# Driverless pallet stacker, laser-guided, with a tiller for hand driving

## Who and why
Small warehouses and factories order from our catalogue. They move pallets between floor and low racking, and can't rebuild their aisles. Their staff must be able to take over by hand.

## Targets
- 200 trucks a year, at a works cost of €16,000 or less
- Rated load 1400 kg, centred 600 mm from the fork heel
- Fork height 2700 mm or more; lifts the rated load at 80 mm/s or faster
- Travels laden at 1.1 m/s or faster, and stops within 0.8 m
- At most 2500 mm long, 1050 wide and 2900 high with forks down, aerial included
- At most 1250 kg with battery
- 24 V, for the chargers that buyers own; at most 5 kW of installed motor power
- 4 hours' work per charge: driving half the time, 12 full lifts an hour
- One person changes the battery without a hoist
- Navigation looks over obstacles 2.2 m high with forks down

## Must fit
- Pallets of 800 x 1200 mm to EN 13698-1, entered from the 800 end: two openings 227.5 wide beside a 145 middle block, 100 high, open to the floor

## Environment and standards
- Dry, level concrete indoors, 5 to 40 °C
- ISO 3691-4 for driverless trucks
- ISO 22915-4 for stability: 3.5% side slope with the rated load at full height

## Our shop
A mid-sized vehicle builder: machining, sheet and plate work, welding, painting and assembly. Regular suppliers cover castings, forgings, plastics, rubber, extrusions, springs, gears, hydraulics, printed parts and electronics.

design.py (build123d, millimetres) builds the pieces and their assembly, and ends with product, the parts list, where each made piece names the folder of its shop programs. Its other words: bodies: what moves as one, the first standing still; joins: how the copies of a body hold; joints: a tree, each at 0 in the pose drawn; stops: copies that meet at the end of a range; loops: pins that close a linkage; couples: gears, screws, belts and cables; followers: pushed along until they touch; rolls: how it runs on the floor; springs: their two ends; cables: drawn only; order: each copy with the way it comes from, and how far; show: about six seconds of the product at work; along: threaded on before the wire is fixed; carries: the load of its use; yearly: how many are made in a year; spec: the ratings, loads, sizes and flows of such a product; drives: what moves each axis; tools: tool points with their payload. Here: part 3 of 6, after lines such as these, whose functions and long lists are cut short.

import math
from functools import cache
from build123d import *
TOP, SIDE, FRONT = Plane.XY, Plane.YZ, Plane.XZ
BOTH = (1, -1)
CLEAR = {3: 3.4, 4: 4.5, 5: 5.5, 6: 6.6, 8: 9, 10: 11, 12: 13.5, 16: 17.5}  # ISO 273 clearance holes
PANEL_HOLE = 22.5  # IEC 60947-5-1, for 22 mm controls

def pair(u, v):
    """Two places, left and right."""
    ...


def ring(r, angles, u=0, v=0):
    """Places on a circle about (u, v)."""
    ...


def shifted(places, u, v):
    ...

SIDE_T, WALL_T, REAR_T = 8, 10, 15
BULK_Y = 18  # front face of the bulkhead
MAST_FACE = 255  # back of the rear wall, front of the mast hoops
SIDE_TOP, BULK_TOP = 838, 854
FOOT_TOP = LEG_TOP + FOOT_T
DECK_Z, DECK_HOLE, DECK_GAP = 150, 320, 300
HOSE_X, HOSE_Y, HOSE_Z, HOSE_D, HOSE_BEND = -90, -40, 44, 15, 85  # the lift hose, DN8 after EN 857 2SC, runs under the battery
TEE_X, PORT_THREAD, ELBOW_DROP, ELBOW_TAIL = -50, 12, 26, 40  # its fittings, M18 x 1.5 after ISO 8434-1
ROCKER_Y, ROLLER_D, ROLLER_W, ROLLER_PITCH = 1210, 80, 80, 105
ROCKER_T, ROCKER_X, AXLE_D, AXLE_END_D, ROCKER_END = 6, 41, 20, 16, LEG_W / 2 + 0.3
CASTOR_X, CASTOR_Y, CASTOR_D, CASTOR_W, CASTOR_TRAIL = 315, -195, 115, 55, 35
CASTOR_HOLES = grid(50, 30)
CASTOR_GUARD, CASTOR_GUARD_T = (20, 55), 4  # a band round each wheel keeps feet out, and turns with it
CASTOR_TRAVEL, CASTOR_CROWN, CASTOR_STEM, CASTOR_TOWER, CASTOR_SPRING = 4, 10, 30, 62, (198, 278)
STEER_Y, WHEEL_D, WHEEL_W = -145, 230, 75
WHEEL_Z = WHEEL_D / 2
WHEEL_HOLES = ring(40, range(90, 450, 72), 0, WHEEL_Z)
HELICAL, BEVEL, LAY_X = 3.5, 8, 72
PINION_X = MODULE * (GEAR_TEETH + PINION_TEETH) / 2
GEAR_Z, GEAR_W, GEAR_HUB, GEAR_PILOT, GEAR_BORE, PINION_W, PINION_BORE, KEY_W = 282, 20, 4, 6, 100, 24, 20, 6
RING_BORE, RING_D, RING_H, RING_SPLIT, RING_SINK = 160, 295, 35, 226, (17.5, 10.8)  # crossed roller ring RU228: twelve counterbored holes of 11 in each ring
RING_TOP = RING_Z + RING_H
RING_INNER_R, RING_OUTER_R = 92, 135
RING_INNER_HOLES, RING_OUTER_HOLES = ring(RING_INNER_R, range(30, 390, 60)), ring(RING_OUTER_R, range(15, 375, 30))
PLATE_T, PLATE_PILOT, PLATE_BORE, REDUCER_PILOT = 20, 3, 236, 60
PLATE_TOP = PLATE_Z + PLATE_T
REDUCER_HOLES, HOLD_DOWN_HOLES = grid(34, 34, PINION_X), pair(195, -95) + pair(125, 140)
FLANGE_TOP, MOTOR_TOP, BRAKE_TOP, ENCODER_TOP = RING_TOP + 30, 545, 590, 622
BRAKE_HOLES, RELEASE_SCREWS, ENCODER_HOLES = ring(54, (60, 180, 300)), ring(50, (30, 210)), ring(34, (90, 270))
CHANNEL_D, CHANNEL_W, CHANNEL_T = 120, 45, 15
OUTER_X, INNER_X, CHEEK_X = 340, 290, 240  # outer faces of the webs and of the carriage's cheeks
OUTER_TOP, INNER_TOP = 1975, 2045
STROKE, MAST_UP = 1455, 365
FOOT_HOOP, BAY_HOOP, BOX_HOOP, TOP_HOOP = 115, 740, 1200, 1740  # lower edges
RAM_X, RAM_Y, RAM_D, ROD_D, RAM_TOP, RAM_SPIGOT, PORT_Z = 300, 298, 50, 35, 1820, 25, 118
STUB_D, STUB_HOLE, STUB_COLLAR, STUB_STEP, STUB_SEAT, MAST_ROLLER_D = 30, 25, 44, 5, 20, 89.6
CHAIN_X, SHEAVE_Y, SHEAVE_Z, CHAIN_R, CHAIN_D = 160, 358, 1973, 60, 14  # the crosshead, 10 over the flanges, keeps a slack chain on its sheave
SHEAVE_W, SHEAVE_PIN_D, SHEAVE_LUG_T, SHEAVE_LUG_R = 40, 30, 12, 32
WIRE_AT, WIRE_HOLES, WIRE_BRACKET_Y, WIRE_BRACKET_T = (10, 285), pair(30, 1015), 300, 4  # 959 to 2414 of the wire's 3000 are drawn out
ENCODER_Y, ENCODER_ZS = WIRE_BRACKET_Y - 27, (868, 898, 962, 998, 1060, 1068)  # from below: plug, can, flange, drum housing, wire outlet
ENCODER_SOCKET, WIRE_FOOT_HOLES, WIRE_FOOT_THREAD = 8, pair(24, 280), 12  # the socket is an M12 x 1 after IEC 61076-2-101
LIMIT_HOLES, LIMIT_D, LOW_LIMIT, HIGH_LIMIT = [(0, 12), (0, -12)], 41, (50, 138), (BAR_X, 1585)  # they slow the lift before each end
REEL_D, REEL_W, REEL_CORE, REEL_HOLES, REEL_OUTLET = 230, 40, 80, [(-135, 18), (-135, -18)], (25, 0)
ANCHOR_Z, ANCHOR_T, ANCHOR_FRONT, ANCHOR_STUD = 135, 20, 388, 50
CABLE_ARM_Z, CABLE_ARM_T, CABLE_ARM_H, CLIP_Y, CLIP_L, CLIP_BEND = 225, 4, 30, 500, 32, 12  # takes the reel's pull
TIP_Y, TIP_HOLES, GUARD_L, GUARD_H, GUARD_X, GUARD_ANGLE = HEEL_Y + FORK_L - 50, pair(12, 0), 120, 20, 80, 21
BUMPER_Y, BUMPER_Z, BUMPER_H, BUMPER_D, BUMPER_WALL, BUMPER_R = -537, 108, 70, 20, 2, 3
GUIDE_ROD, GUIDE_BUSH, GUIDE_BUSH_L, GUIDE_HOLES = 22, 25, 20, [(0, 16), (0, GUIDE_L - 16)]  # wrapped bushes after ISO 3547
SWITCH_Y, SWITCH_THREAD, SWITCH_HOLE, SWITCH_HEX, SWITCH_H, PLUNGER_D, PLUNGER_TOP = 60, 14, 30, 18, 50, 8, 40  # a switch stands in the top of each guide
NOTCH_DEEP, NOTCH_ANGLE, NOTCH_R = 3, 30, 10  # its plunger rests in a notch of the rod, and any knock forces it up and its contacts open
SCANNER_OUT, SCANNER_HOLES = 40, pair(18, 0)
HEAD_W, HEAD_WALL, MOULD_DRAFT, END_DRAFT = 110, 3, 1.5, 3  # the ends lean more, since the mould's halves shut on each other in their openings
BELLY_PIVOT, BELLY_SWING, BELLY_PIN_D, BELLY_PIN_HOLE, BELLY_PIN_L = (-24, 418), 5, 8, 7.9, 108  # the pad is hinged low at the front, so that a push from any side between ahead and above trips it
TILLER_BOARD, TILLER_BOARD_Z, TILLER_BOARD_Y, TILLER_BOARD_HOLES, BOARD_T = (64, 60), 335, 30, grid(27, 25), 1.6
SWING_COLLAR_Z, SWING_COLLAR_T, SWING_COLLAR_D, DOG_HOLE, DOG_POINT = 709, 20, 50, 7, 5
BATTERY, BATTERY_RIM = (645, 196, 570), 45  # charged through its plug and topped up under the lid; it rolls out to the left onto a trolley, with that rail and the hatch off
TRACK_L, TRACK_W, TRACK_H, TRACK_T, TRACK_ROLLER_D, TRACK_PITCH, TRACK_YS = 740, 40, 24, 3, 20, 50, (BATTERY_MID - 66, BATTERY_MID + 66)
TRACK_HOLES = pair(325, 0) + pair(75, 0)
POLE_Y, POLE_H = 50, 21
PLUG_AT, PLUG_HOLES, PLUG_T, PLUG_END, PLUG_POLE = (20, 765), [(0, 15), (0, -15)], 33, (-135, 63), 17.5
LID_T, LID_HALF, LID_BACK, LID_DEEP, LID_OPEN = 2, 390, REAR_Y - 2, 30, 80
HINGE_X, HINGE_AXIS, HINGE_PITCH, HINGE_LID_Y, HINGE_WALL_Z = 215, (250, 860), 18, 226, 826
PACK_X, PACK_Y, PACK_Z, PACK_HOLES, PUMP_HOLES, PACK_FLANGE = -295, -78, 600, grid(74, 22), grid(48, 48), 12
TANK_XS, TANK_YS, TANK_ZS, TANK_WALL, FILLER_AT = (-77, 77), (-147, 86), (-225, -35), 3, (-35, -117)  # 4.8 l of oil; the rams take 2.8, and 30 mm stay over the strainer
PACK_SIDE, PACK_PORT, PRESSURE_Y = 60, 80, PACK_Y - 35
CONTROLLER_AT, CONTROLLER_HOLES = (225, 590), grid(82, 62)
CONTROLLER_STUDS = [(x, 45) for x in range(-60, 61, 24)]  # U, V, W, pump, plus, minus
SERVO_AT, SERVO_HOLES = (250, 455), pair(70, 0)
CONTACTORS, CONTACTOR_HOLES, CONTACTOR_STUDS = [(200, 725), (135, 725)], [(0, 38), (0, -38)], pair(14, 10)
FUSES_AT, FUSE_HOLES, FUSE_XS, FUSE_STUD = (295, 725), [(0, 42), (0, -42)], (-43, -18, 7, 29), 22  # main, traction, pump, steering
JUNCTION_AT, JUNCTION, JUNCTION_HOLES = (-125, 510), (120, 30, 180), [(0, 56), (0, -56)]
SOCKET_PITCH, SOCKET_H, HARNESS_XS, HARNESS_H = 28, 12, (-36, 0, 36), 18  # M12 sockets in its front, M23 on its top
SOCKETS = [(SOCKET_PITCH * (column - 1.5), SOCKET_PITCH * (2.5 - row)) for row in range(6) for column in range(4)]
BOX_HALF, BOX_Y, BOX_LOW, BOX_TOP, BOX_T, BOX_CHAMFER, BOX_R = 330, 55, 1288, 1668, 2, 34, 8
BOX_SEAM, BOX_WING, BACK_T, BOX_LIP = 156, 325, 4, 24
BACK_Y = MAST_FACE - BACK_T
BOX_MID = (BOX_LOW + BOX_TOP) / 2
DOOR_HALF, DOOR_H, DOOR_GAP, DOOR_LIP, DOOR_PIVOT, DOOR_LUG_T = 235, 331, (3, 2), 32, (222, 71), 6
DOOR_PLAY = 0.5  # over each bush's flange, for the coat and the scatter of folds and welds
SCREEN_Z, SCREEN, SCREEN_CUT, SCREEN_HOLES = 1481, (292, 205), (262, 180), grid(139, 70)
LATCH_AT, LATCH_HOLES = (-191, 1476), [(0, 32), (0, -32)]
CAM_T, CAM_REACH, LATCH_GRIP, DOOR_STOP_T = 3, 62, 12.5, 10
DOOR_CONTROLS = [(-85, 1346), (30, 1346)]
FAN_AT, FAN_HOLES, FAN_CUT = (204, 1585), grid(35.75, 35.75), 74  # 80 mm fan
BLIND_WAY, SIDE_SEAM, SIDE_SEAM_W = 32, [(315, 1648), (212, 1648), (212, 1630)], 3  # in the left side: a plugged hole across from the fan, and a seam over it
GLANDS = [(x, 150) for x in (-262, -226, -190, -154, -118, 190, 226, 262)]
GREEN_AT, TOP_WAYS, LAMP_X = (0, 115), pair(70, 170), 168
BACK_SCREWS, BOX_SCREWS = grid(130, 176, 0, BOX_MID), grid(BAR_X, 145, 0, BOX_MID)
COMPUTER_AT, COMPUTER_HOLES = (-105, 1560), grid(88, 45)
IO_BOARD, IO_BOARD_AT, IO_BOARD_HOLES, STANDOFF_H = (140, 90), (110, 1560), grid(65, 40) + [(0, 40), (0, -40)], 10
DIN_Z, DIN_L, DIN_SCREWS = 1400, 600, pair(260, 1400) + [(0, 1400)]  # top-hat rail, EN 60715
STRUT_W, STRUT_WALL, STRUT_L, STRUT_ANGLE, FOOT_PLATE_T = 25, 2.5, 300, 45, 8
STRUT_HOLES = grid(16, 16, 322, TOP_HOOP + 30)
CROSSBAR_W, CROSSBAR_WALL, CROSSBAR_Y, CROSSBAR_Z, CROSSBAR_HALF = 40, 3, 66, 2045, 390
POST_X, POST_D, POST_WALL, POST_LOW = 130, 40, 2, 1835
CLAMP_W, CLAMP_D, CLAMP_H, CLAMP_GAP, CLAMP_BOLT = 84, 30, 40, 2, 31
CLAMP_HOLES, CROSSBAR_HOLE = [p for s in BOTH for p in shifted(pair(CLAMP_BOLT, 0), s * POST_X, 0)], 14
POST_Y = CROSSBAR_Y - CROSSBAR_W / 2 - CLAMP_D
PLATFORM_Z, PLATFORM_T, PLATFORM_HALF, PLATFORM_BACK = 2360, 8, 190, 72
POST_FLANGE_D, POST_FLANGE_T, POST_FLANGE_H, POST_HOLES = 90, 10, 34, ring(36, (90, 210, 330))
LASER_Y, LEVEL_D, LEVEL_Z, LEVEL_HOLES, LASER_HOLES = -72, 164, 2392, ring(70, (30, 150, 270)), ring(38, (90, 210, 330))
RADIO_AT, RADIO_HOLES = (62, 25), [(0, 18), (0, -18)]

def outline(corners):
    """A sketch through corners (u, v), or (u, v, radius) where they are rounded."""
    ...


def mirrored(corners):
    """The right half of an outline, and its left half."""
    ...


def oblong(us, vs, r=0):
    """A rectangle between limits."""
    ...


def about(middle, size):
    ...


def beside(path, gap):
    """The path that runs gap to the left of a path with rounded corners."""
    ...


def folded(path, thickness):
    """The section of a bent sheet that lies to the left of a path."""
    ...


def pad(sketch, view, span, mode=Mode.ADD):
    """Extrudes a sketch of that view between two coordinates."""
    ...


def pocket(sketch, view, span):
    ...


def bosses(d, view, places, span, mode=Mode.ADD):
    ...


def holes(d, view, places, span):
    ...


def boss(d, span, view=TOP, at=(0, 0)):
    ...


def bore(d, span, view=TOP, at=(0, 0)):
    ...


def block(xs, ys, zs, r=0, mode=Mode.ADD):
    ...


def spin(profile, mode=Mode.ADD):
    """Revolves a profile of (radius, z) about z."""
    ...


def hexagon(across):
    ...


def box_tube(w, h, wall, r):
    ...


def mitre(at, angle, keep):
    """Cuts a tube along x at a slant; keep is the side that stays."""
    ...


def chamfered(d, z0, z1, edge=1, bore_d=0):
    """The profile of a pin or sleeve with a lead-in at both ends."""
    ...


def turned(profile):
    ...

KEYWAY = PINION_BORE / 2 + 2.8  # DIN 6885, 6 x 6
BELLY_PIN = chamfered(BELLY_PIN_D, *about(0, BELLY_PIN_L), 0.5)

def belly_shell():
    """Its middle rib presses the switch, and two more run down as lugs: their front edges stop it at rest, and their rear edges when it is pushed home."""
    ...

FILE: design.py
def make_belly_pad():
    with BuildPart() as part:
        add(belly_shell())
        bore(BELLY_PIN_D + 0.2, about(0, HEAD_W), SIDE, BELLY_PIVOT)
    return part.part


def make_belly_pin():
    return turned(BELLY_PIN)


# ---- Control box

def box_plan():
    """From the left seam round the front to the right seam."""
    right = [(BOX_HALF - BOX_CHAMFER, BOX_Y, BOX_R), (BOX_HALF, BOX_Y + BOX_CHAMFER, BOX_R), (BOX_HALF, BOX_SEAM - 0.75)]
    return [(-u, *rest) for u, *rest in right[::-1]] + right


def make_box_front():
    with BuildPart() as part:
        pad(folded(box_plan(), BOX_T), TOP, (BOX_LOW, BOX_TOP))
        pocket(oblong(about(0, 2 * (DOOR_HALF + DOOR_GAP[0])), about(BOX_MID, DOOR_H + 2 * DOOR_GAP[1]), 1), FRONT, (BOX_Y, BOX_Y + BOX_T))
    return part.part


def box_side(fan):
    with BuildPart() as part:
        pad(outline([(BOX_SEAM + 0.75, BOX_LOW), (BOX_WING, BOX_LOW, 8), (BOX_WING, BOX_TOP, 8), (BOX_SEAM + 0.75, BOX_TOP)]), SIDE, about(0, BOX_T))
        if fan:
            bore(FAN_CUT, about(0, BOX_T), SIDE, FAN_AT)
            holes(CLEAR[4], SIDE, shifted(FAN_HOLES, *FAN_AT), about(0, BOX_T))
        else:
            bore(BLIND_WAY, about(0, BOX_T), SIDE, FAN_AT)
            pocket(folded(SIDE_SEAM, SIDE_SEAM_W), SIDE, about(0, BOX_T))
    return part.part


def make_box_left_side():
    return box_side(False)


def make_box_right_side():
    return box_side(True)


def box_end(openings, vents=()):
    """Top or floor of the box, outside down, with a lip for the back plate."""
    inner, bend = beside(box_plan(), BOX_T), 2 * BOX_T
    with BuildPart() as part:
        pad(outline(inner[1:-1] + [(BOX_HALF - BOX_T, BACK_Y - 2 * bend), (BOX_T - BOX_HALF, BACK_Y - 2 * bend)]), TOP, (0, BOX_T))
        pad(folded([(BACK_Y - 2 * bend, 0), (BACK_Y, 0, bend), (BACK_Y, BOX_LIP)], BOX_T), SIDE, about(0, 2 * (BOX_HALF - 12)))
        holes(6.4, FRONT, pair(BACK_SCREWS[0][0], BOX_TOP - BACK_SCREWS[0][1]), (BACK_Y - BOX_T, BACK_Y))
        for d, places in openings:
            holes(d, TOP, places, (0, BOX_T))
        for x in vents:
            pocket(oblong(about(x, 5), (110, 200), 2), TOP, (0, BOX_T))
    return part.part


def make_box_floor():
    return box_end([(16, GLANDS)], range(-60, 61, 12))


def make_box_top():
    return box_end([(PANEL_HOLE, [GREEN_AT]), (20, TOP_WAYS)])


def make_box_back():
    through = (0, BACK_T)
    with BuildPart() as part:
        pad(oblong(about(0, 2 * (BOX_HALF - BOX_T - 1)), (BOX_LOW, BOX_TOP), 3), FRONT, through)
        holes(CLEAR[5], FRONT, BACK_SCREWS, through)
        holes(8.7, FRONT, BOX_SCREWS, through)
        holes(4, FRONT, shifted(COMPUTER_HOLES, *COMPUTER_AT) + DIN_SCREWS, through)
        holes(4.2, FRONT, shifted(IO_BOARD_HOLES, *IO_BOARD_AT), through)
    return part.part


def make_door():
    low, top = about(BOX_MID, DOOR_H)
    skin = (BOX_Y, BOX_Y + BOX_T)
    with BuildPart() as part:
        pad(folded([(BOX_Y + DOOR_LIP, top), (BOX_Y, top, 2 * BOX_T), (BOX_Y, low, 2 * BOX_T), (BOX_Y + DOOR_LIP, low)], BOX_T), SIDE, (-DOOR_HALF, DOOR_HALF))
        bore(9.2, (low, top), at=DOOR_PIVOT)
        pocket(oblong(about(0, SCREEN_CUT[0] + 1), about(SCREEN_Z, SCREEN_CUT[1] + 1), 2), FRONT, skin)
        holes(CLEAR[4], FRONT, shifted(SCREEN_HOLES, 0, SCREEN_Z) + shifted(LATCH_HOLES, *LATCH_AT), skin)
        holes(PANEL_HOLE, FRONT, DOOR_CONTROLS + [LATCH_AT], skin)
    return part.part


def make_door_lug():
    with BuildPart() as part:
        pad(outline(mirrored([(16, BOX_Y + BOX_T - DOOR_PIVOT[1]), (16, 12, 10)])), TOP, (0, DOOR_LUG_T))
        bore(6, (0, DOOR_LUG_T))
    return part.part


def make_door_stop():
    """The door shuts on its front, and the latch's cam turns in behind it."""
    with BuildPart() as part:
        pad(oblong((-DOOR_HALF - 27, 9 - DOOR_HALF), about(0, 40), 4), FRONT, (0, DOOR_STOP_T))
    return part.part


DOOR_BUSH = [(3.1, 0), (7, 0), (7, DOOR_GAP[1] - DOOR_PLAY), (4.5, DOOR_GAP[1] - DOOR_PLAY), (4.5, DOOR_GAP[1] + BOX_T + 0.3), (3.1, DOOR_GAP[1] + BOX_T + 0.3)]


def make_door_bush():
    return turned(DOOR_BUSH)


def make_latch_cam():
    with BuildPart() as part:
        pad(oblong((-CAM_REACH, 11), (-11, 11), 6), FRONT, (0, CAM_T))
        pocket(oblong(about(0, 8.2), about(0, 8.2)), FRONT, (0, CAM_T))
    return part.part


def bare_board(size, places):
    with BuildPart() as part:
        block(about(0, size[0]), about(0, size[1]), (0, BOARD_T), 3)
        holes(3.2, TOP, places, (0, BOARD_T))
    return part.part


def make_io_board():
    return bare_board(IO_BOARD, IO_BOARD_HOLES)


def make_tiller_board():
    return bare_board(TILLER_BOARD, TILLER_BOARD_HOLES)


# ---- Sensor frame

POST_FLANGE = [(POST_D / 2 + 0.1, -POST_FLANGE_H), (25, -POST_FLANGE_H), (25, -POST_FLANGE_T), (POST_FLANGE_D / 2, -POST_FLANGE_T), (POST_FLANGE_D / 2, 0), (POST_D / 2 - POST_WALL, 0), (POST_D / 2 - POST_WALL, -POST_FLANGE_T), (POST_D / 2 + 0.1, -POST_FLANGE_T)]
CROSSBAR_SLEEVE = chamfered(CROSSBAR_HOLE - 0.06, *about(0, CROSSBAR_W), 0.5, CLEAR[8])
POST_L = PLATFORM_Z - POST_FLANGE_T - POST_LOW


def make_strut_foot():
    with BuildPart() as part:
        pad(outline([(290, TOP_HOOP, 6), (354, TOP_HOOP, 6), (354, TOP_HOOP + 75, 10), (268, TOP_HOOP + 160, 8), (228, TOP_HOOP + 120, 8), (290, TOP_HOOP + 58, 10)]), SIDE, about(0, FOOT_PLATE_T))
        holes(CLEAR[8], SIDE, STRUT_HOLES, about(0, FOOT_PLATE_T))
    return part.part


def make_strut():
    with BuildPart() as part:
        pad(box_tube(STRUT_W, STRUT_W, STRUT_WALL, 4), SIDE, (-STRUT_W, STRUT_L))
        mitre(0, -STRUT_ANGLE, 1)
    return part.part


def make_crossbar():
    with BuildPart() as part:
        pad(box_tube(CROSSBAR_W, CROSSBAR_W, CROSSBAR_WALL, 4), SIDE, (-CROSSBAR_HALF, CROSSBAR_HALF))
        holes(CROSSBAR_HOLE, FRONT, CLAMP_HOLES, about(0, CROSSBAR_W))
    return part.part


def make_crossbar_sleeve():
    """Takes a clamp screw's squeeze off the tube's walls."""
    return turned(CROSSBAR_SLEEVE)


def make_post_clamp():
    """A slit collar; the screws that hold it on the crossbar draw it shut."""
    with BuildPart() as part:
        block(about(0, CLAMP_W), (-CLAMP_D, CLAMP_D), about(0, CLAMP_H))
        bore(POST_D + 0.05, about(0, CLAMP_H))
        block((0, CLAMP_W), about(0, CLAMP_GAP), about(0, CLAMP_H), mode=Mode.SUBTRACT)
        holes(CLEAR[8], FRONT, pair(CLAMP_BOLT, 0), (-CLAMP_D, CLAMP_D))
    return part.part


def make_post():
    with BuildPart() as part:
        boss(POST_D, (0, POST_L))
        bore(POST_D - 2 * POST_WALL, (0, POST_L))
    return part.part


def make_post_flange():
    with BuildPart() as part:
        spin(POST_FLANGE)
        holes(6, TOP, POST_HOLES, (-POST_FLANGE_T, 0))
    return part.part


def make_platform():
    through = (0, PLATFORM_T)
    with BuildPart() as part:
        pad(outline(mirrored([(62, LASER_Y - 92, 50), (112, -42, 30), (PLATFORM_HALF, -42, 30), (PLATFORM_HALF, PLATFORM_BACK, 30)])), TOP, through)
        holes(26, TOP, pair(POST_X, POST_Y), through)
        holes(CLEAR[6], TOP, [p for s in BOTH for p in shifted(POST_HOLES, s * POST_X, POST_Y)], through)
        holes(6, TOP, shifted(LEVEL_HOLES, 0, LASER_Y), through)
        holes(CLEAR[4], TOP, shifted(RADIO_HOLES, *RADIO_AT), through)
    return part.part


def make_levelling_plate():
    with BuildPart() as part:
        boss(LEVEL_D, (0, PLATFORM_T))
        holes(CLEAR[6], TOP, LEVEL_HOLES + LASER_HOLES, (0, PLATFORM_T))
    return part.part


# ---- Standard parts

HEADS = {3: (5.5, 2.5), 4: (7, 3), 5: (8.5, 4), 6: (10, 5), 8: (13, 6), 10: (16, 8), 12: (18, 10), 16: (24, 14)}  # ISO 4762: head, key
BUTTON_HEADS = {4: (7.6, 2.2, 2.5), 5: (9.5, 2.75, 3), 6: (10.5, 3.3, 4), 8: (14, 4.4, 5)}  # ISO 7380: head, height, key
BOLT_HEADS = {6: 4, 16: 10}  # ISO 4017: height
NUTS = {4: (7, 3.2), 5: (8, 4.7), 6: (10, 5.2), 8: (13, 6.8), 10: (16, 8.4), 16: (24, 14.8)}  # ISO 4032: flats, height
SCREWS = {  # those in metal threads go in with medium thread locker
    "Rocker screw": "ISO7380 M8x16", "Castor screw": "ISO4762 M10x16", "Guide screw": "ISO4762 M8x25", "Track screw": "ISO7380 M6x12",
    "Wheel screw": "ISO4762 M10x25", "Motor screw": "ISO4762 M10x100", "Dog screw": "ISO4762 M10x110", "Ring screw": "ISO4762 M10x40", "Stop screw": "ISO4762 M10x40",
    "Drive plate screw": "ISO4762 M12x40", "Reducer screw": "ISO4762 M6x25", "Pinion screw": "ISO4762 M8x16", "Brake screw": "ISO4762 M6x55", "Encoder screw": "ISO4762 M3x8",
    "Zero bracket screw": "ISO4762 M5x12", "Pack screw": "ISO4762 M8x20", "Pump screw": "ISO4762 M6x20", "Bracket screw": "ISO4762 M10x20", "Ram foot screw": "ISO4762 M8x20", "Panel screw": "ISO4762 M6x16", "Controller screw": "ISO4762 M5x16", "Switchgear screw": "ISO4762 M5x12",
    "Horn screw": "ISO4762 M6x12", "Plug screw": "ISO4762 M5x40", "Hatch screw": "ISO7380 M8x16", "Hinge screw": "ISO7380 M5x12", "Strip screw": "ISO4762 M5x12", "Cover screw": "ISO4762 M6x20", "Cover peg": "ISO4762 M6x16",
    "Mast bolt": "ISO4017 M16x45", "Ram screw": "ISO4762 M16x50", "Keeper screw": "ISO4762 M8x16", "Limit switch screw": "ISO4762 M4x50", "Wire bracket screw": "ISO4762 M6x12",
    "Wire encoder screw": "ISO4762 M4x10", "Reel screw": "ISO4762 M8x12", "Tip sensor screw": "ISO4762 M4x20", "Flap screw": "ISO4762 M6x12", "Rail screw": "ISO4762 M8x12", "Shoe screw": "TAPPING 4.8x19",
    "Scanner screw": "ISO4762 M3x12", "Housing screw": "ISO4762 M6x20", "Sensor screw": "ISO4762 M5x35", "Pitch screw": "ISO4762 M4x10", "Pitch set screw": "ISO4026 M3x5", "Hub set screw": "ISO4026 M4x6",
    "Head screw": "TAPPING 4.8x13", "Tiller board screw": "TAPPING 2.9x9.5", "Door screw": "ISO7380 M6x10", "Screen screw": "ISO7380 M4x8", "Cam screw": "ISO7380 M5x10",
    "Fan screw": "ISO7380 M4x16", "Back screw": "ISO4762 M5x12", "Box screw": "ISO4762 M6x20", "Top-hat screw": "ISO7380 M4x6", "Computer screw": "ISO7380 M4x8", "Board screw": "ISO4762 M3x8",
    "Strut screw": "ISO4762 M8x16", "Clamp screw": "ISO4762 M8x110", "Platform screw": "ISO4762 M6x16", "Levelling screw": "ISO4017 M6x50", "Laser screw": "ISO4762 M6x16", "Radio screw": "ISO4762 M4x16",
}
NUT_SIZES, LOCK_NUT_SIZES = {"Mast nut": 16, "Levelling nut": 6}, {"Chain nut": 16, "Hinge nut": 5, "Lamp nut": 10, "Clamp nut": 8}

@cache
def screw(standard):
    kind, size = standard.split()
    d, length = map(float, size.lstrip("M").split("x"))
    with BuildPart() as part:
        tip = 0.8 * d if kind == "TAPPING" else min(0.12 * d, 0.6)
        spin([(0, -length), (0.1 * d if kind == "TAPPING" else d / 2 - tip, -length), (d / 2, tip - length), (d / 2, 0), (0, 0)])
        if kind == "ISO4762":
            head, key = HEADS[d]
            spin([(0, 0), (head / 2, 0), (head / 2, 0.9 * d), (head / 2 - 0.09 * d, d), (0, d)])
            pocket(hexagon(key), TOP, (0.45 * d, d))
        elif kind == "ISO7380":
            head, high, key = BUTTON_HEADS[d]
            spin([(0, 0), (head / 2, 0), (head / 2, 0.15 * high), (0.45 * head, 0.4 * high), (0.25 * head, high), (0, high)])
            pocket(hexagon(key), TOP, (0.35 * high, high))
        elif kind == "ISO4017":
            pad(hexagon(NUTS[d][0]), TOP, (0, BOLT_HEADS[d]))
        elif kind == "ISO4026":
            pocket(hexagon(d / 2), TOP, (-0.6 * d, 0))
        else:
            spin([(0, 0), (0.95 * d, 0), (0.95 * d, 0.48 * d), (0.63 * d, 0.83 * d), (0, 0.83 * d)])
            for u, v in ((0.45, 0.08), (0.08, 0.45)):
                block((-u * d, u * d), (-v * d, v * d), (0.4 * d, d), mode=Mode.SUBTRACT)
    return part.part


@cache
def nut(d, across=None, high=None):
    with BuildPart() as part:
        pad(hexagon(across or NUTS[d][0]), TOP, (0, high or NUTS[d][1]))
        bore(d, (0, high or NUTS[d][1]))
    return part.part


@cache
def lock_nut(d):
    """ISO 7040, with its nylon insert."""
    across, high = NUTS[d]
    with BuildPart() as part:
        add(nut(d))
        spin([(d / 2, high), (0.47 * across, high), (0.4 * across, high + 0.3 * d), (d / 2, high + 0.3 * d)])
    return part.part


def dog_screw(length):
    """ISO 4028, M10; counts from the shoulder behind its dog point."""
    with BuildPart() as part:
        spin([(0, -DOG_POINT), (DOG_HOLE / 2 - 0.05, -DOG_POINT), (DOG_HOLE / 2 - 0.05, 0), (5, 0), (5, length - DOG_POINT), (0, length - DOG_POINT)])
        pocket(hexagon(5), TOP, (length - DOG_POINT - 6, length - DOG_POINT))
    return part.part


def sleeve(d, bore_d, span):
    with BuildPart() as part:
        boss(d, span)
        bore(bore_d, span)
    return part.part


def dowel(d, length):
    return turned(chamfered(d, 0, length, 0.1 * d))


def clinch_nut(d, shank, body, high):
    return turned([(d / 2, -0.9), (shank / 2, -0.9), (shank / 2, 0), (body / 2, 0), (body / 2, high), (d / 2, high)])


def make_gland():
    with BuildPart() as part:
        spin([(4.5, -8), (8, -8), (8, 0), (7.6, 0), (7.6, 5.5), (10.6, 5.5), (10.6, 20), (7.6, 25), (4.5, 25)])
        pad(hexagon(19), TOP, (0, 3.5))
        bore(9, (0, 3.5))
    return part.part


def grommet(hole, sheet, way, lip=3):
    r = hole / 2
    return turned([(way / 2, -2), (r + lip, -2), (r + lip, 0), (r, 0), (r, sheet), (r + lip, sheet), (r + lip, sheet + 2), (way / 2, sheet + 2)])


# ---- Bought wheels

def make_load_roller():
    half = ROLLER_W / 2
    with BuildPart() as part:
        spin([(16, -26), (23.5, -26), (23.5, -half), (ROLLER_D / 2, -half, 4), (ROLLER_D / 2, half, 4), (23.5, half), (23.5, 26), (16, 26)])
    return part.part


def make_roller_bearings():
    """Two 6204 bearings and the spacer between them."""
    half = [(13, ROCKER_X), (13, 39.5), (23.45, 39.5), (23.45, 26.05), (13, 26.05)]
    return turned([(AXLE_D / 2, ROCKER_X)] + half + [(r, -z) for r, z in half[::-1]] + [(AXLE_D / 2, -ROCKER_X)])


CROWN_TOP = DECK_Z - 6 - CASTOR_TRAVEL


def make_castor_plate():
    """Its tower stands through the deck, and holds the spring."""
    low, top = CASTOR_SPRING
    with BuildPart() as part:
        block((-62, 62), (-42, 42), (DECK_Z - 6, DECK_Z), 8)
        boss(CASTOR_TOWER, (DECK_Z, top + 8))
        bore(CASTOR_STEM + 0.1, (DECK_Z - 6, low))
        bore(52, (low - 8, top))
        holes(CLEAR[10], TOP, CASTOR_HOLES, (DECK_Z - 6, DECK_Z))
    return part.part


def make_castor_stem():
    low = CASTOR_SPRING[0]
    return turned([(0, CROWN_TOP - 8), (10, CROWN_TOP - 8), (10, CROWN_TOP + 0.1), (CASTOR_STEM / 2, CROWN_TOP + 0.1), (CASTOR_STEM / 2, low - 8), (25, low - 8), (25, low), (12, low), (12, low + 30), (0, low + 30)])


def make_castor_fork():
    axle, half = (CASTOR_TRAIL, CASTOR_D / 2), CASTOR_W / 2 + 1
    with BuildPart() as part:
        boss(74, (CROWN_TOP - CASTOR_CROWN, CROWN_TOP))
        block(about(0, 2 * (half + CASTOR_GUARD_T)), about(axle[0], CASTOR_D + 8 + 2 * CASTOR_GUARD_T), CASTOR_GUARD, 7 + CASTOR_GUARD_T)
        block(about(0, 2 * half), about(axle[0], CASTOR_D + 8), CASTOR_GUARD, 7, Mode.SUBTRACT)
        for s in BOTH:
            pad(outline([(-22, CROWN_TOP - 4), (22, CROWN_TOP - 4), (axle[0] + 18, axle[1] + 4, 12), (axle[0] + 8, axle[1] - 18, 12), (axle[0] - 18, axle[1] - 10, 12)]), SIDE, (s * half, s * (half + 6)))
            pad(Pos(*axle) * hexagon(19), SIDE, (s * (half + 6), s * (half + 11)))
        boss(15, (-half, half), SIDE, axle)
        bore(20.1, (CROWN_TOP - 8.1, CROWN_TOP))
    return part.part


def make_castor_wheel():
    half, r = CASTOR_W / 2, CASTOR_D / 2
    return turned([(7.55, -half - 0.9), (16, -half - 0.9), (18, -18), (42, -18), (44, -half), (r, -half, 6), (r, half, 6), (44, half), (42, 18), (18, 18), (16, half + 0.9), (7.55, half + 0.9)])


def make_drive_tyre():
    half = WHEEL_W / 2
    return turned([(95, -half), (WHEEL_Z, -half, 8), (WHEEL_Z, half, 8), (95, half)])


def make_wheel_hub():
    half = WHEEL_W / 2
    with BuildPart() as part:
        spin([(25.05, 8), (80, 8, 8), (86, -half), (95, -half), (95, half), (86, half), (84, 20), (25.05, 20)])
        holes(CLEAR[10], TOP, [(y, z - WHEEL_Z) for y, z in WHEEL_HOLES], (8, 20))
    return part.part


# ---- Bought drive parts; most count their heights from the floor

def make_gearbox_case():
    axle = (0, WHEEL_Z)
    with BuildPart() as part:
        boss(210, (264, GEAR_Z))
        boss(GEAR_BORE - 0.05, (GEAR_Z, GEAR_Z + 10))
        boss(96, (234, 264))
        boss(130, (234, 264), at=(LAY_X, 0))
        block((43, 112), (-42, 42), (WHEEL_Z, 234), 12)
        boss(176, (43, 105), SIDE, axle)
        boss(92, (105, 122), SIDE, axle)
        for y, z in ring(66, range(0, 360, 45), *axle):
            pad(Pos(y, z) * hexagon(10), SIDE, (105, 110))
        bore(118, (240, 262), at=(LAY_X, 0))
        bore(32.2, (240, GEAR_Z + 10))
        bore(25.2, (WHEEL_Z + 45, 263), at=(LAY_X, 0))
        bore(158, (50, 90), SIDE, axle)
        bore(45.1, (43, 116), SIDE, axle)
        holes(10, TOP, RING_INNER_HOLES, (265, GEAR_Z))
    return part.part


def make_gearbox_input():
    with BuildPart() as part:
        boss(32, (240.1, GEAR_Z + 9))
        bore(19, (266, GEAR_Z + 9))
    return part.part


def make_gearbox_layshaft():
    return turned([(0, WHEEL_Z + 50), (7, WHEEL_Z + 50), (9.25, WHEEL_Z + 75), (12.5, WHEEL_Z + 75), (12.5, 240.1), (55.8, 240.1), (55.8, 260), (12.5, 260), (12.5, 262.9), (0, 262.9)])


def make_gearbox_output():
    with BuildPart() as part:
        spin([(0, 8), (24, 8), (25, 9), (25, 20), (54, 20), (54, 38), (22.5, 38), (22.5, 50.1), (74, 50.1), (74, 62.5), (50, 64.5), (46, 60), (22.5, 60), (22.5, 115.9), (0, 115.9)])
        holes(10, TOP, [(y, z - WHEEL_Z) for y, z in WHEEL_HOLES], (20, 38))
    return part.part


def ring_holes(places):
    holes(CLEAR[10], TOP, places, (0, RING_H))
    holes(RING_SINK[0], TOP, places, (0, RING_SINK[1]))


def make_ring_inner():
    with BuildPart() as part:
        spin([(RING_BORE / 2, 0), (RING_SPLIT / 2 - 0.05, 0), (RING_SPLIT / 2 - 0.05, 10), (RING_SPLIT / 2 + 7.4, 17.5), (RING_SPLIT / 2 - 0.05, 25), (RING_SPLIT / 2 - 0.05, RING_H), (RING_BORE / 2, RING_H)])
        ring_holes(ring(RING_INNER_R, range(0, 360, 30)))
    return part.part


def make_ring_outer():
    with BuildPart() as part:
        spin([(RING_D / 2, 0), (RING_D / 2, RING_H), (RING_SPLIT / 2, RING_H), (RING_SPLIT / 2, 25), (RING_SPLIT / 2 + 7.5, 17.5), (RING_SPLIT / 2, 10), (RING_SPLIT / 2, 0)])
        ring_holes(RING_OUTER_HOLES)
    return part.part


def make_traction_stator():
    with BuildPart() as part:
        spin([(12.55, RING_TOP - 12), (RING_BORE / 2 - 0.05, RING_TOP - 12), (RING_BORE / 2 - 0.05, RING_TOP), (103, RING_TOP), (103, FLANGE_TOP), (75, FLANGE_TOP), (75, 400), (72, 400), (72, 515), (75, 515), (75, MOTOR_TOP), (12.55, MOTOR_TOP),
              (12.55, 525), (62, 525), (62, 500), (45.4, 500), (45.4, 400), (62, 400), (62, 372), (12.55, 372)])
        block((68, 102), (-36, 36), (470, 525), 5)  # terminal box
        holes(CLEAR[10], TOP, RING_INNER_HOLES, (RING_TOP, FLANGE_TOP))
        holes(6, TOP, BRAKE_HOLES, (MOTOR_TOP - 16, MOTOR_TOP))
    return part.part


def make_traction_rotor():
    return turned([(0, 268), (8.5, 268), (9.5, 269), (9.5, RING_TOP - 14), (12.5, RING_TOP - 14), (12.5, 372.1), (18, 372.1), (18, 400), (45, 400), (45, 500), (18, 500), (18, 524.9), (12.5, 524.9), (12.5, MOTOR_TOP + 4),
                   (9.5, MOTOR_TOP + 4), (9.5, MOTOR_TOP + 22), (5, MOTOR_TOP + 22), (5, ENCODER_TOP - 10), (0, ENCODER_TOP - 10)])


def make_brake_body():
    with BuildPart() as part:
        spin([(14, MOTOR_TOP), (63, MOTOR_TOP), (63, BRAKE_TOP, 2), (14, BRAKE_TOP), (14, MOTOR_TOP + 16.2), (46, MOTOR_TOP + 16.2), (46, MOTOR_TOP + 3.9), (14, MOTOR_TOP + 3.9)])
        holes(CLEAR[6], TOP, BRAKE_HOLES, (MOTOR_TOP, BRAKE_TOP))
        holes(3, TOP, ENCODER_HOLES, (BRAKE_TOP - 9, BRAKE_TOP))
        for at in RELEASE_SCREWS:  # turned in, they draw the armature back, so that a dead truck can be pushed
            pad(Pos(*at) * hexagon(10), TOP, (BRAKE_TOP, BRAKE_TOP + 8))
    return part.part


def make_encoder_body():
    with BuildPart() as part:
        spin([(10.1, BRAKE_TOP), (29, BRAKE_TOP), (29, ENCODER_TOP, 3), (0, ENCODER_TOP), (0, ENCODER_TOP - 7), (24, ENCODER_TOP - 7), (24, BRAKE_TOP + 8), (10.1, BRAKE_TOP + 8)])
        for s in BOTH:
            block((-6, 6), sorted((s * 27, s * 39)), (BRAKE_TOP, BRAKE_TOP + 2))
        holes(CLEAR[3], TOP, ENCODER_HOLES, (BRAKE_TOP, BRAKE_TOP + 2))
    return part.part


def make_encoder_disc():
    return turned([(5, BRAKE_TOP + 2), (10, BRAKE_TOP + 2), (10, BRAKE_TOP + 8.1), (22, BRAKE_TOP + 8.1), (22, BRAKE_TOP + 10), (10, BRAKE_TOP + 10), (10, ENCODER_TOP - 7.1), (5, ENCODER_TOP - 7.1)])


def make_reducer_case():
    with BuildPart() as part:
        boss(REDUCER_PILOT, (PLATE_TOP - 16, PLATE_TOP))
        block((-42, 42), (-42, 42), (PLATE_TOP, PLATE_TOP + 12), 6)
        boss(78, (PLATE_TOP + 12, 450))
        block((-30, 30), (-30, 30), (450, 465), 5)
        bore(25.1, (PLATE_TOP - 16, 390))
        bore(66, (390, 445))
        bore(14.1, (445, 465))
        holes(CLEAR[6], TOP, shifted(REDUCER_HOLES, -PINION_X, 0), (PLATE_TOP, PLATE_TOP + 12))
    return part.part


def make_reducer_output():
    low, shoulder = GEAR_Z - 1.5, GEAR_Z - 2 + PINION_W
    with BuildPart() as part:
        spin([(0, low), (PINION_BORE / 2 - 1, low), (PINION_BORE / 2 - 0.01, low + 1), (PINION_BORE / 2 - 0.01, shoulder), (12.5, shoulder), (12.5, 390.1), (31, 390.1), (31, 440), (8, 440), (8, 415), (0, 415)])
        block((0, KEYWAY - 0.3), about(0, KEY_W - 0.04), (low + 2, shoulder - 2))
        bore(8, (low, low + 19))
    return part.part


def make_steering_stator():
    with BuildPart() as part:
        block((-30, 30), (-30, 30), (465, 560), 6)
        boss(56, (560, 585))  # absolute encoder
        block((-14, 14), (30, 44), (525, 555), 3)  # plugs
        bore(14.1, (465, 575))
        bore(34.6, (480, 545))
    return part.part


def make_steering_rotor():
    return turned([(0, 415.5), (7, 415.5), (7, 480.1), (17, 480.1), (17, 544.9), (7, 544.9), (7, 574), (0, 574)])


def inductive_switch(d, length, head=0):
    """Its sensing face at z = 0, looking to +z; a nut on the barrel at head."""
    with BuildPart() as part:
        boss(d, (-length, 0))
        pad(hexagon(d + 6), TOP, (-head - 4, -head))
    return part.part


# ---- Bought mast parts

def make_roller_hub():
    reach = OUTER_X - CHANNEL_T - INNER_X
    with BuildPart() as part:
        spin([(STUB_D / 2, STUB_STEP), (27, STUB_STEP), (27, 9), (24, 9), (24, 29), (27, 29), (27, 32), (0, 32), (0, STUB_STEP + STUB_SEAT + 1), (STUB_D / 2, STUB_STEP + STUB_SEAT + 1)])
        boss(7, (-10, 10), SIDE, (0, reach - 3.7))  # the side-thrust roller: the hub is pressed on with this axis level, so that it rolls up the web
    return part.part


def make_roller_ring():
    r = MAST_ROLLER_D / 2
    return turned([(27.1, 7.5), (r, 7.5, 2), (r, 31.5, 3), (27.1, 31.5), (27.1, 28.9), (24.05, 28.9), (24.05, 9.1), (27.1, 9.1)])


def make_sheave():
    half, tread = SHEAVE_W / 2 - 1, CHAIN_R - CHAIN_D / 2
    return turned([(30, -half), (CHAIN_R + 2, -half, 1), (CHAIN_R + 2, 6 - half), (tread, 7 - half), (tread, half - 7), (CHAIN_R + 2, half - 6), (CHAIN_R + 2, half, 1), (30, half), (30, 8), (33, 8), (33, -8), (30, -8)])


def make_sheave_race():
    half = SHEAVE_W / 2 + 0.4
    return turned([(SHEAVE_PIN_D / 2 + 0.02, -half), (29.95, -half), (29.95, -7.95), (32.95, -7.95), (32.95, 7.95), (29.95, 7.95), (29.95, half), (SHEAVE_PIN_D / 2 + 0.02, half)])


def make_chain_anchor():
    """A stud with a clevis for the leaf chain; counts from the face that it stands on."""
    with BuildPart() as part:
        boss(16, (-ANCHOR_STUD, 25))
        pad(hexagon(24), TOP, (0, 13))  # its adjusting nut
        block((-14, 14), (-9, 9), (25, 62), 2)
        boss(7, (-17, 17), SIDE, (0, 52))
    return part.part


def make_ram_barrel():
    gland = FOOT_TOP + 85 + STROKE
    with BuildPart() as part:
        spin([(0, FOOT_TOP - 12), (RAM_SPIGOT / 2 - 1, FOOT_TOP - 12), (RAM_SPIGOT / 2, FOOT_TOP - 11), (RAM_SPIGOT / 2, FOOT_TOP), (RAM_D / 2, FOOT_TOP), (RAM_D / 2, RAM_TOP, 2), (ROD_D / 2 + 0.05, RAM_TOP),
              (ROD_D / 2 + 0.05, RAM_TOP - 60), (20, RAM_TOP - 60), (20, gland + 20), (ROD_D / 2 + 0.05, gland + 20), (ROD_D / 2 + 0.05, gland), (20, gland), (20, FOOT_TOP + 45), (0, FOOT_TOP + 45)])
        bore(18, (-RAM_D / 2, 4), SIDE, (0, PORT_Z))  # M18 x 1.5 port, ISO 6149
        pocket(oblong((-14, 14), about(PORT_Z, 28)), SIDE, (-RAM_D / 2, -20))
        bore(8, (PORT_Z, FOOT_TOP + 45))
        bore(8, (FOOT_TOP - 12, FOOT_TOP + 6))
    return part.part


def make_ram_rod():
    with BuildPart() as part:
        spin([(0, FOOT_TOP + 45), (19.9, FOOT_TOP + 45), (19.9, FOOT_TOP + 85), (ROD_D / 2, FOOT_TOP + 85), (ROD_D / 2, INNER_TOP), (8, INNER_TOP), (8, INNER_TOP - 35), (0, INNER_TOP - 35)])
    return part.part


def make_burst_valve():
    with BuildPart() as part:
        boss(18, (-12, 0))
        pad(hexagon(22), TOP, (0, 22))
        boss(16, (22, 36))
        bore(8, (-12, 36))
    return part.part


TEE_LEG = FOOT_TOP - HOSE_Z - ELBOW_DROP + PORT_THREAD


def make_hose_tee():
    """Its long leg drops through the foot plate, for a lock nut and the hose's elbow."""
    z = PORT_Z - FOOT_TOP
    with BuildPart() as part:
        boss(18, (-TEE_LEG, 0))
        block((-12, 12), (-12, 12), (0, z + 12), 2)
        boss(16, (-28, 28), SIDE, (0, z))
        bore(8, (-TEE_LEG, z))
        bore(8, (-28, 28), SIDE, (0, z))
    return part.part


def make_hose_elbow():
    """Counts from the mouth of its swivel nut; the ferrule points to +x."""
    with BuildPart() as part:
        pad(hexagon(22), TOP, (-16, 0))
        boss(15, (-ELBOW_DROP - 8, -16))
        boss(14, (0, 12), SIDE, (0, -ELBOW_DROP))
        boss(19, (12, ELBOW_TAIL), SIDE, (0, -ELBOW_DROP))
        bore(18, (-PORT_THREAD, 0))
        bore(8, (-ELBOW_DROP - 4, 0))
        bore(7, (0, ELBOW_TAIL), SIDE, (0, -ELBOW_DROP))
    return part.part


def make_limit_switch():
    """Looks along +y at the inner mast's tie, across the finger gap."""
    with BuildPart() as part:
        pad(oblong((-15, 15), (-20, 20), 3), FRONT, (0, LIMIT_D))
        holes(CLEAR[4], FRONT, LIMIT_HOLES, (0, LIMIT_D))
        block((-14, -8), (LIMIT_D, LIMIT_D + 4), (-8, 8))  # the lens
    return part.part


def make_wire_encoder():
    _, _, _, low, top, outlet = ENCODER_ZS
    with BuildPart() as part:
        pad(oblong((-45, 45), (low, top), 6), FRONT, (2 * ENCODER_Y - WIRE_BRACKET_Y, WIRE_BRACKET_Y))
        boss(10, (top, outlet), at=(0, WIRE_AT[1]))
        holes(4, FRONT, WIRE_HOLES, (WIRE_BRACKET_Y - 10, WIRE_BRACKET_Y))
    return part.part


def make_encoder_can():
    """The bright flange and encoder under the wire's black drum housing."""
    _, low, flange, top, *_ = ENCODER_ZS
    with BuildPart() as part:
        block((-38, 38), about(ENCODER_Y, 50), (flange, top), 3)
        boss(46, (low, flange), at=(0, ENCODER_Y))
        boss(12, (low - ENCODER_SOCKET, low), at=(0, ENCODER_Y))
    return part.part


def make_encoder_plug():
    end, low, *_ = ENCODER_ZS
    floor = low - ENCODER_SOCKET - 1
    return turned([(0, end), (5, end), (8, end + 10), (8, low - 9), (10, low - 9), (10, low), (6, low), (6, floor), (0, floor)])


def make_wire_eye():
    with BuildPart() as part:
        boss(6, (0, 12))
        pad(hexagon(10), TOP, (-18, 0))
    return part.part


def make_reel_arm():
    """The reel's axis is z, and its arm reaches to -x."""
    with BuildPart() as part:
        pad(outline([(-148, -30, 8), (40, -40, 30), (40, 40, 30), (-148, 30, 8)]), TOP, (0, 4))
        boss(30, (4, REEL_W - 4))
        boss(14, (-SIDE_T - 2, 0), at=REEL_OUTLET)  # the slip ring's cable outlet
        holes(CLEAR[8], TOP, REEL_HOLES, (0, 4))
    return part.part


def make_reel_drum():
    r = REEL_D / 2
    return turned([(15.1, 4.2), (r, 4.2), (r, 8), (REEL_CORE, 8), (REEL_CORE, REEL_W - 8), (r, REEL_W - 8), (r, REEL_W - 4, 2), (50, REEL_W), (0, REEL_W), (0, REEL_W - 3.8), (15.1, REEL_W - 3.8)])


def make_cable_clip():
    """Counts from the arm's outer face; its trumpet lets the cables bend away to any side."""
    flare = CLIP_BEND - 2
    with BuildPart() as part:
        spin([(4.5, -10), (8, -10), (8, 0), (8, 5), (10.5, 5), (10.5, CLIP_L - 8), (16, CLIP_L - 3), (16, CLIP_L), (4.5, CLIP_L, flare)])
        pad(hexagon(19), TOP, (0, 4))
        bore(9, (0, 4))
    return part.part


def make_tip_sensor():
    with BuildPart() as part:
        block((-18, 18), (-14, 14), (-14, 0), 2)
        boss(10, (14, 16), FRONT, (0, -7))
        holes(CLEAR[4], TOP, TIP_HOLES, (-14, 0))
    return part.part


def make_junction_box():
    w, d, h = JUNCTION
    with BuildPart() as part:
        pad(oblong(about(0, w), about(0, h), 6), FRONT, (-d, 0))
        bosses(14, FRONT, SOCKETS, (-d - SOCKET_H, -d))
        bosses(25, TOP, [(x, -d / 2) for x in HARNESS_XS], (h / 2, h / 2 + HARNESS_H))
        holes(CLEAR[5], FRONT, JUNCTION_HOLES, (-4, 0))
        holes(10, FRONT, JUNCTION_HOLES, (-d, -4))
    return part.part


# ---- Bought power parts; those on a wall count from it and stand out to -y, the battery socket and its plug to +y

def make_battery():
    w, d, h = BATTERY
    lids = h - BATTERY_RIM
    with BuildPart() as part:
        block(about(0, w), (0, d), (0, h), 4)
        block(about(0, w - 8), (4, d - 4), (lids, h), mode=Mode.SUBTRACT)
        bore(25, about(0, w), SIDE, (d / 2, h - 25))  # eyes to pull and lift it by
        cells = [52.5 * (k - 5.5) for k in range(12)]
        bosses(26, TOP, [(x, d / 2) for x in cells], (lids, lids + 15))
        bosses(18, TOP, [(cells[0], POLE_Y), (cells[-1], POLE_Y)], (lids, lids + POLE_H))
        for k, x in enumerate(cells[:-1]):
            block((x - 9, x + 61), about(150 if k % 2 == 0 else POLE_Y, 18), (lids, lids + 10), 8)
    return part.part


def make_roller_track():
    half, count = TRACK_W / 2 - TRACK_T, TRACK_L // TRACK_PITCH + 1
    axles = [(TRACK_PITCH * (k - count // 2), TRACK_H - TRACK_ROLLER_D / 2) for k in range(count)]
    with BuildPart() as part:
        block(about(0, TRACK_L), about(0, TRACK_W), (0, TRACK_H - 4))
        block(about(0, TRACK_L), (-half, half), (TRACK_T, TRACK_H), mode=Mode.SUBTRACT)
        bosses(6, FRONT, axles, (-half, half))
        bosses(TRACK_ROLLER_D, FRONT, axles, (1 - half, half - 1))
        holes(CLEAR[6], TOP, TRACK_HOLES, (0, TRACK_T))
    return part.part


def make_battery_socket():
    with BuildPart() as part:
        pad(oblong((-45, PLUG_END[1]), (-35, 35), 3), FRONT, (0, PLUG_T))
        block((-45, -20), (3, PLUG_T - 3), (-31, 31), mode=Mode.SUBTRACT)
        holes(CLEAR[5], FRONT, PLUG_HOLES, (0, PLUG_T))
    return part.part


def make_battery_plug():
    with BuildPart() as part:
        block((-45, -20.5), (2.98, PLUG_T - 2.98), (-31.02, 31.02))
        pad(oblong((PLUG_END[0], -45), (-35, 35), 3), FRONT, (1, PLUG_T))
    return part.part


def make_pump_manifold():
    y = PACK_Y - BULK_Y
    with BuildPart() as part:
        pad(oblong((-86, 86), (-35, 35), 6), FRONT, (-PACK_FLANGE, 0))
        block((-PACK_SIDE, PACK_SIDE), (y - 62, -PACK_FLANGE), (-35, 35), 4)
        boss(70, (-120, -35), at=(0, y))  # gear pump
        boss(20, (-190, -120), at=(0, y))
        boss(56, (-210, -190), at=(0, y))  # strainer
        boss(36, (y - 112, y - 62), FRONT, (22, 0))  # lowering valve
        pad(Pos(-30, 0) * hexagon(22), FRONT, (y - 84, y - 62))  # relief valve
        boss(18, (PACK_SIDE, PACK_PORT), SIDE, (HOSE_Y - BULK_Y, 0))
        bore(14, (PACK_SIDE - PORT_THREAD - 2, PACK_SIDE), SIDE, (PRESSURE_Y - BULK_Y, 0))
        holes(CLEAR[8], FRONT, PACK_HOLES, (-PACK_FLANGE, 0))
        holes(6, TOP, shifted(PUMP_HOLES, 0, y), (20, 35))
    return part.part


def make_oil_tank():
    top = TANK_ZS[1]
    with BuildPart() as part:
        block(TANK_XS, TANK_YS, TANK_ZS, 25)
        block(*[(a + TANK_WALL, b - TANK_WALL) for a, b in (TANK_XS, TANK_YS, TANK_ZS)], 25 - TANK_WALL, Mode.SUBTRACT)
        bore(70, (top - TANK_WALL, top))
        boss(30, (top, top + 14), at=FILLER_AT)
        boss(40, (top + 14, top + 34), at=FILLER_AT)  # filler cap with breather
        bore(24, (top - TANK_WALL, top + 30), at=FILLER_AT)
        bore(3, (top + 30, top + 34), at=FILLER_AT)
    return part.part


def make_pressure_switch():
    with BuildPart() as part:
        boss(14, (-PORT_THREAD, 0))
        pad(hexagon(24), TOP, (0, 12))
        boss(22, (12, 45))
    return part.part


def make_pump_motor():
    with BuildPart() as part:
        block((-58, 58), (-58, 58), (35, 45), 10)
        spin([(0, 45), (56, 45), (56, 195), (58, 195), (58, 212, 6), (0, 212)])
        holes(CLEAR[6], TOP, PUMP_HOLES, (35, 45))
        bosses(14, SIDE, [(-18, 175), (18, 175)], (50, 72))
    return part.part


def make_traction_controller():
    with BuildPart() as part:
        pad(oblong((-90, 90), (-70, 70), 6), FRONT, (-8, 0))
        pad(oblong((-74, 74), (-68, 68), 8), FRONT, (-48, -8))
        bosses(16, FRONT, CONTROLLER_STUDS, (-58, -48))
        pad(oblong((-30, 30), (-55, -30), 3), FRONT, (-60, -48))
        holes(CLEAR[5], FRONT, CONTROLLER_HOLES, (-8, 0))
    return part.part


def make_steering_drive():
    with BuildPart() as part:
        pad(oblong((-78, 78), (-42, 42), 4), FRONT, (-4, 0))
        pad(oblong((-62, 62), (-42, 42), 3), FRONT, (-38, -4))
        pad(oblong((-50, 50), (16, 32)), FRONT, (-46, -38))
        holes(CLEAR[5], FRONT, SERVO_HOLES, (-4, 0))
    return part.part


def make_contactor():
    with BuildPart() as part:
        pad(oblong((-12, 12), (-46, 46), 4), FRONT, (-4, 0))
        pad(oblong((-30, 30), (-30, 30), 12), FRONT, (-62, -4))
        bosses(14, FRONT, CONTACTOR_STUDS, (-76, -62))
        holes(CLEAR[5], FRONT, CONTACTOR_HOLES, (-4, 0))
    return part.part


def make_fuse_holder():
    with BuildPart() as part:
        pad(oblong((-26, 26), (-50, 50), 4), FRONT, (-4, 0))
        pad(oblong((-58, 58), (-34, 34), 3), FRONT, (-56, -4))
        for x in FUSE_XS:
            pad(oblong(about(x, 16), (-12, 12), 2), FRONT, (-64, -56))
            bosses(14, FRONT, [(x, s * FUSE_STUD) for s in BOTH], (-76, -56))
        for s in BOTH:  # two blade fuses
            pad(oblong(about(48, 6), about(s * 13, 19), 1), FRONT, (-64, -56))
        holes(CLEAR[5], FRONT, FUSE_HOLES, (-4, 0))
    return part.part


def make_horn():
    with BuildPart() as part:
        pad(oblong((-10, 10), (-50, 10), 4), FRONT, (-3, 0))
        boss(64, (-28, -3), FRONT, (0, -43))
        bore(CLEAR[6], (-3, 0), FRONT)
    return part.part


def make_hinge_leaf():
    """On the rear wall; counts from the hinge's axis, and its heel stops the lid."""
    wall = MAST_FACE - HINGE_AXIS[0]
    with BuildPart() as part:
        pad(oblong((-30, 30), (HINGE_WALL_Z - HINGE_AXIS[1] - 9, -7)), FRONT, (wall, wall + 3))
        for s in BOTH:
            boss(10, (s * 12.1, s * 30), SIDE)
            block(sorted((s * 12.1, s * 30)), (2, wall + 3), (-8, 0))
        boss(5, (-13, 13), SIDE)
        holes(CLEAR[5], FRONT, pair(HINGE_PITCH, HINGE_WALL_Z - HINGE_AXIS[1]), (wall, wall + 3))
    return part.part


def make_hinge_flap():
    low = BULK_TOP + LID_T - HINGE_AXIS[1]
    with BuildPart() as part:
        block((-30, 30), (HINGE_LID_Y - HINGE_AXIS[0] - 9, -7), (low, low + 3))
        block((-12, 12), (-8, -2), (low, low + 3))
        boss(10, (-12, 12), SIDE)
        bore(5.04, (-12, 12), SIDE)
        holes(CLEAR[5], TOP, pair(HINGE_PITCH, HINGE_LID_Y - HINGE_AXIS[0]), (low, low + 3))
    return part.part


def make_bumper_switch():
    """Counts from the rod's axis; it is screwed into the guide's top, and stands through the deck."""
    seat, low = DECK_Z - BUMPER_Z, GUIDE_ROD / 2 + 5
    with BuildPart() as part:
        spin([(0, low), (SWITCH_THREAD / 2 - 1, low), (SWITCH_THREAD / 2, low + 1), (SWITCH_THREAD / 2, seat), (8.5, seat), (8.5, seat + SWITCH_H, 2), (0, seat + SWITCH_H)])
        pad(hexagon(19), TOP, (seat, seat + SWITCH_HEX))
        bore(PLUNGER_D + 0.06, (low, PLUNGER_TOP - 3))
        bore(10.2, (PLUNGER_TOP - 3.2, PLUNGER_TOP + NOTCH_DEEP + 1))
    return part.part


def plunger(d, length, collar):
    """A switch's plunger, its round tip at z = 0."""
    with BuildPart() as part:
        with Locations((0, 0, d / 2)):
            Sphere(d / 2)
        boss(d, (d / 2, length))
        boss(collar, (length - 3, length))
    return part.part


def make_tube_plug(w, h, wall, r):
    with BuildPart() as part:
        block(about(0, w), about(0, h), (0, 3), r)
        block(about(0, w - 2 * wall), about(0, h - 2 * wall), (-9, 0), r - wall)
    return part.part


def make_scanner():
    with BuildPart() as part:
        block((-25, 25), (-25, 25), (0, 24), 6)
        spin([(0, 24), (20, 24), (22, 42), (22, 48, 3), (0, 48)])
        holes(3, TOP, SCANNER_HOLES, (0, 9))
    return part.part


# ---- Bought controls; z = 0 is the panel's face

def panel_control(head):
    """A 22 mm control with that head's profile."""
    return turned([(0, -42), (10, -42), (10, -18), (11, -18), (11, 0)] + head)


def make_stop_button():
    return panel_control([(15, 0), (15, 6), (9, 8), (9, 24), (24, 30), (27, 46, 5), (0, 50)])


def make_key_switch():
    with BuildPart() as part:
        add(panel_control([(15, 0), (14, 9), (0, 9)]))
        pad(outline(mirrored([(4, 9), (4, 16), (11, 22, 4), (11, 38, 8)])), FRONT, (-1.5, 1.5))
    return part.part


def make_start_button():
    return panel_control([(14.5, 0), (14, 7), (11, 7), (11, 6), (0, 6)])


def make_green_lamp():
    return panel_control([(31, 0), (31, 12), (29, 12), (29, 62, 14), (0, 62)])


def make_lamp_base():
    return turned([(0, -24), (5, -24), (5, 0), (46, 0), (50, 4), (50, 50), (0, 50)])


def make_lamp_lens():
    return turned([(0, 50), (56, 50), (56, 142, 42), (0, 150)])


def make_head_button():
    return turned([(0, -16), (6, -16), (6, 0), (7.5, 0), (7.5, 3), (5, 3), (5, 5, 1), (0, 5)])
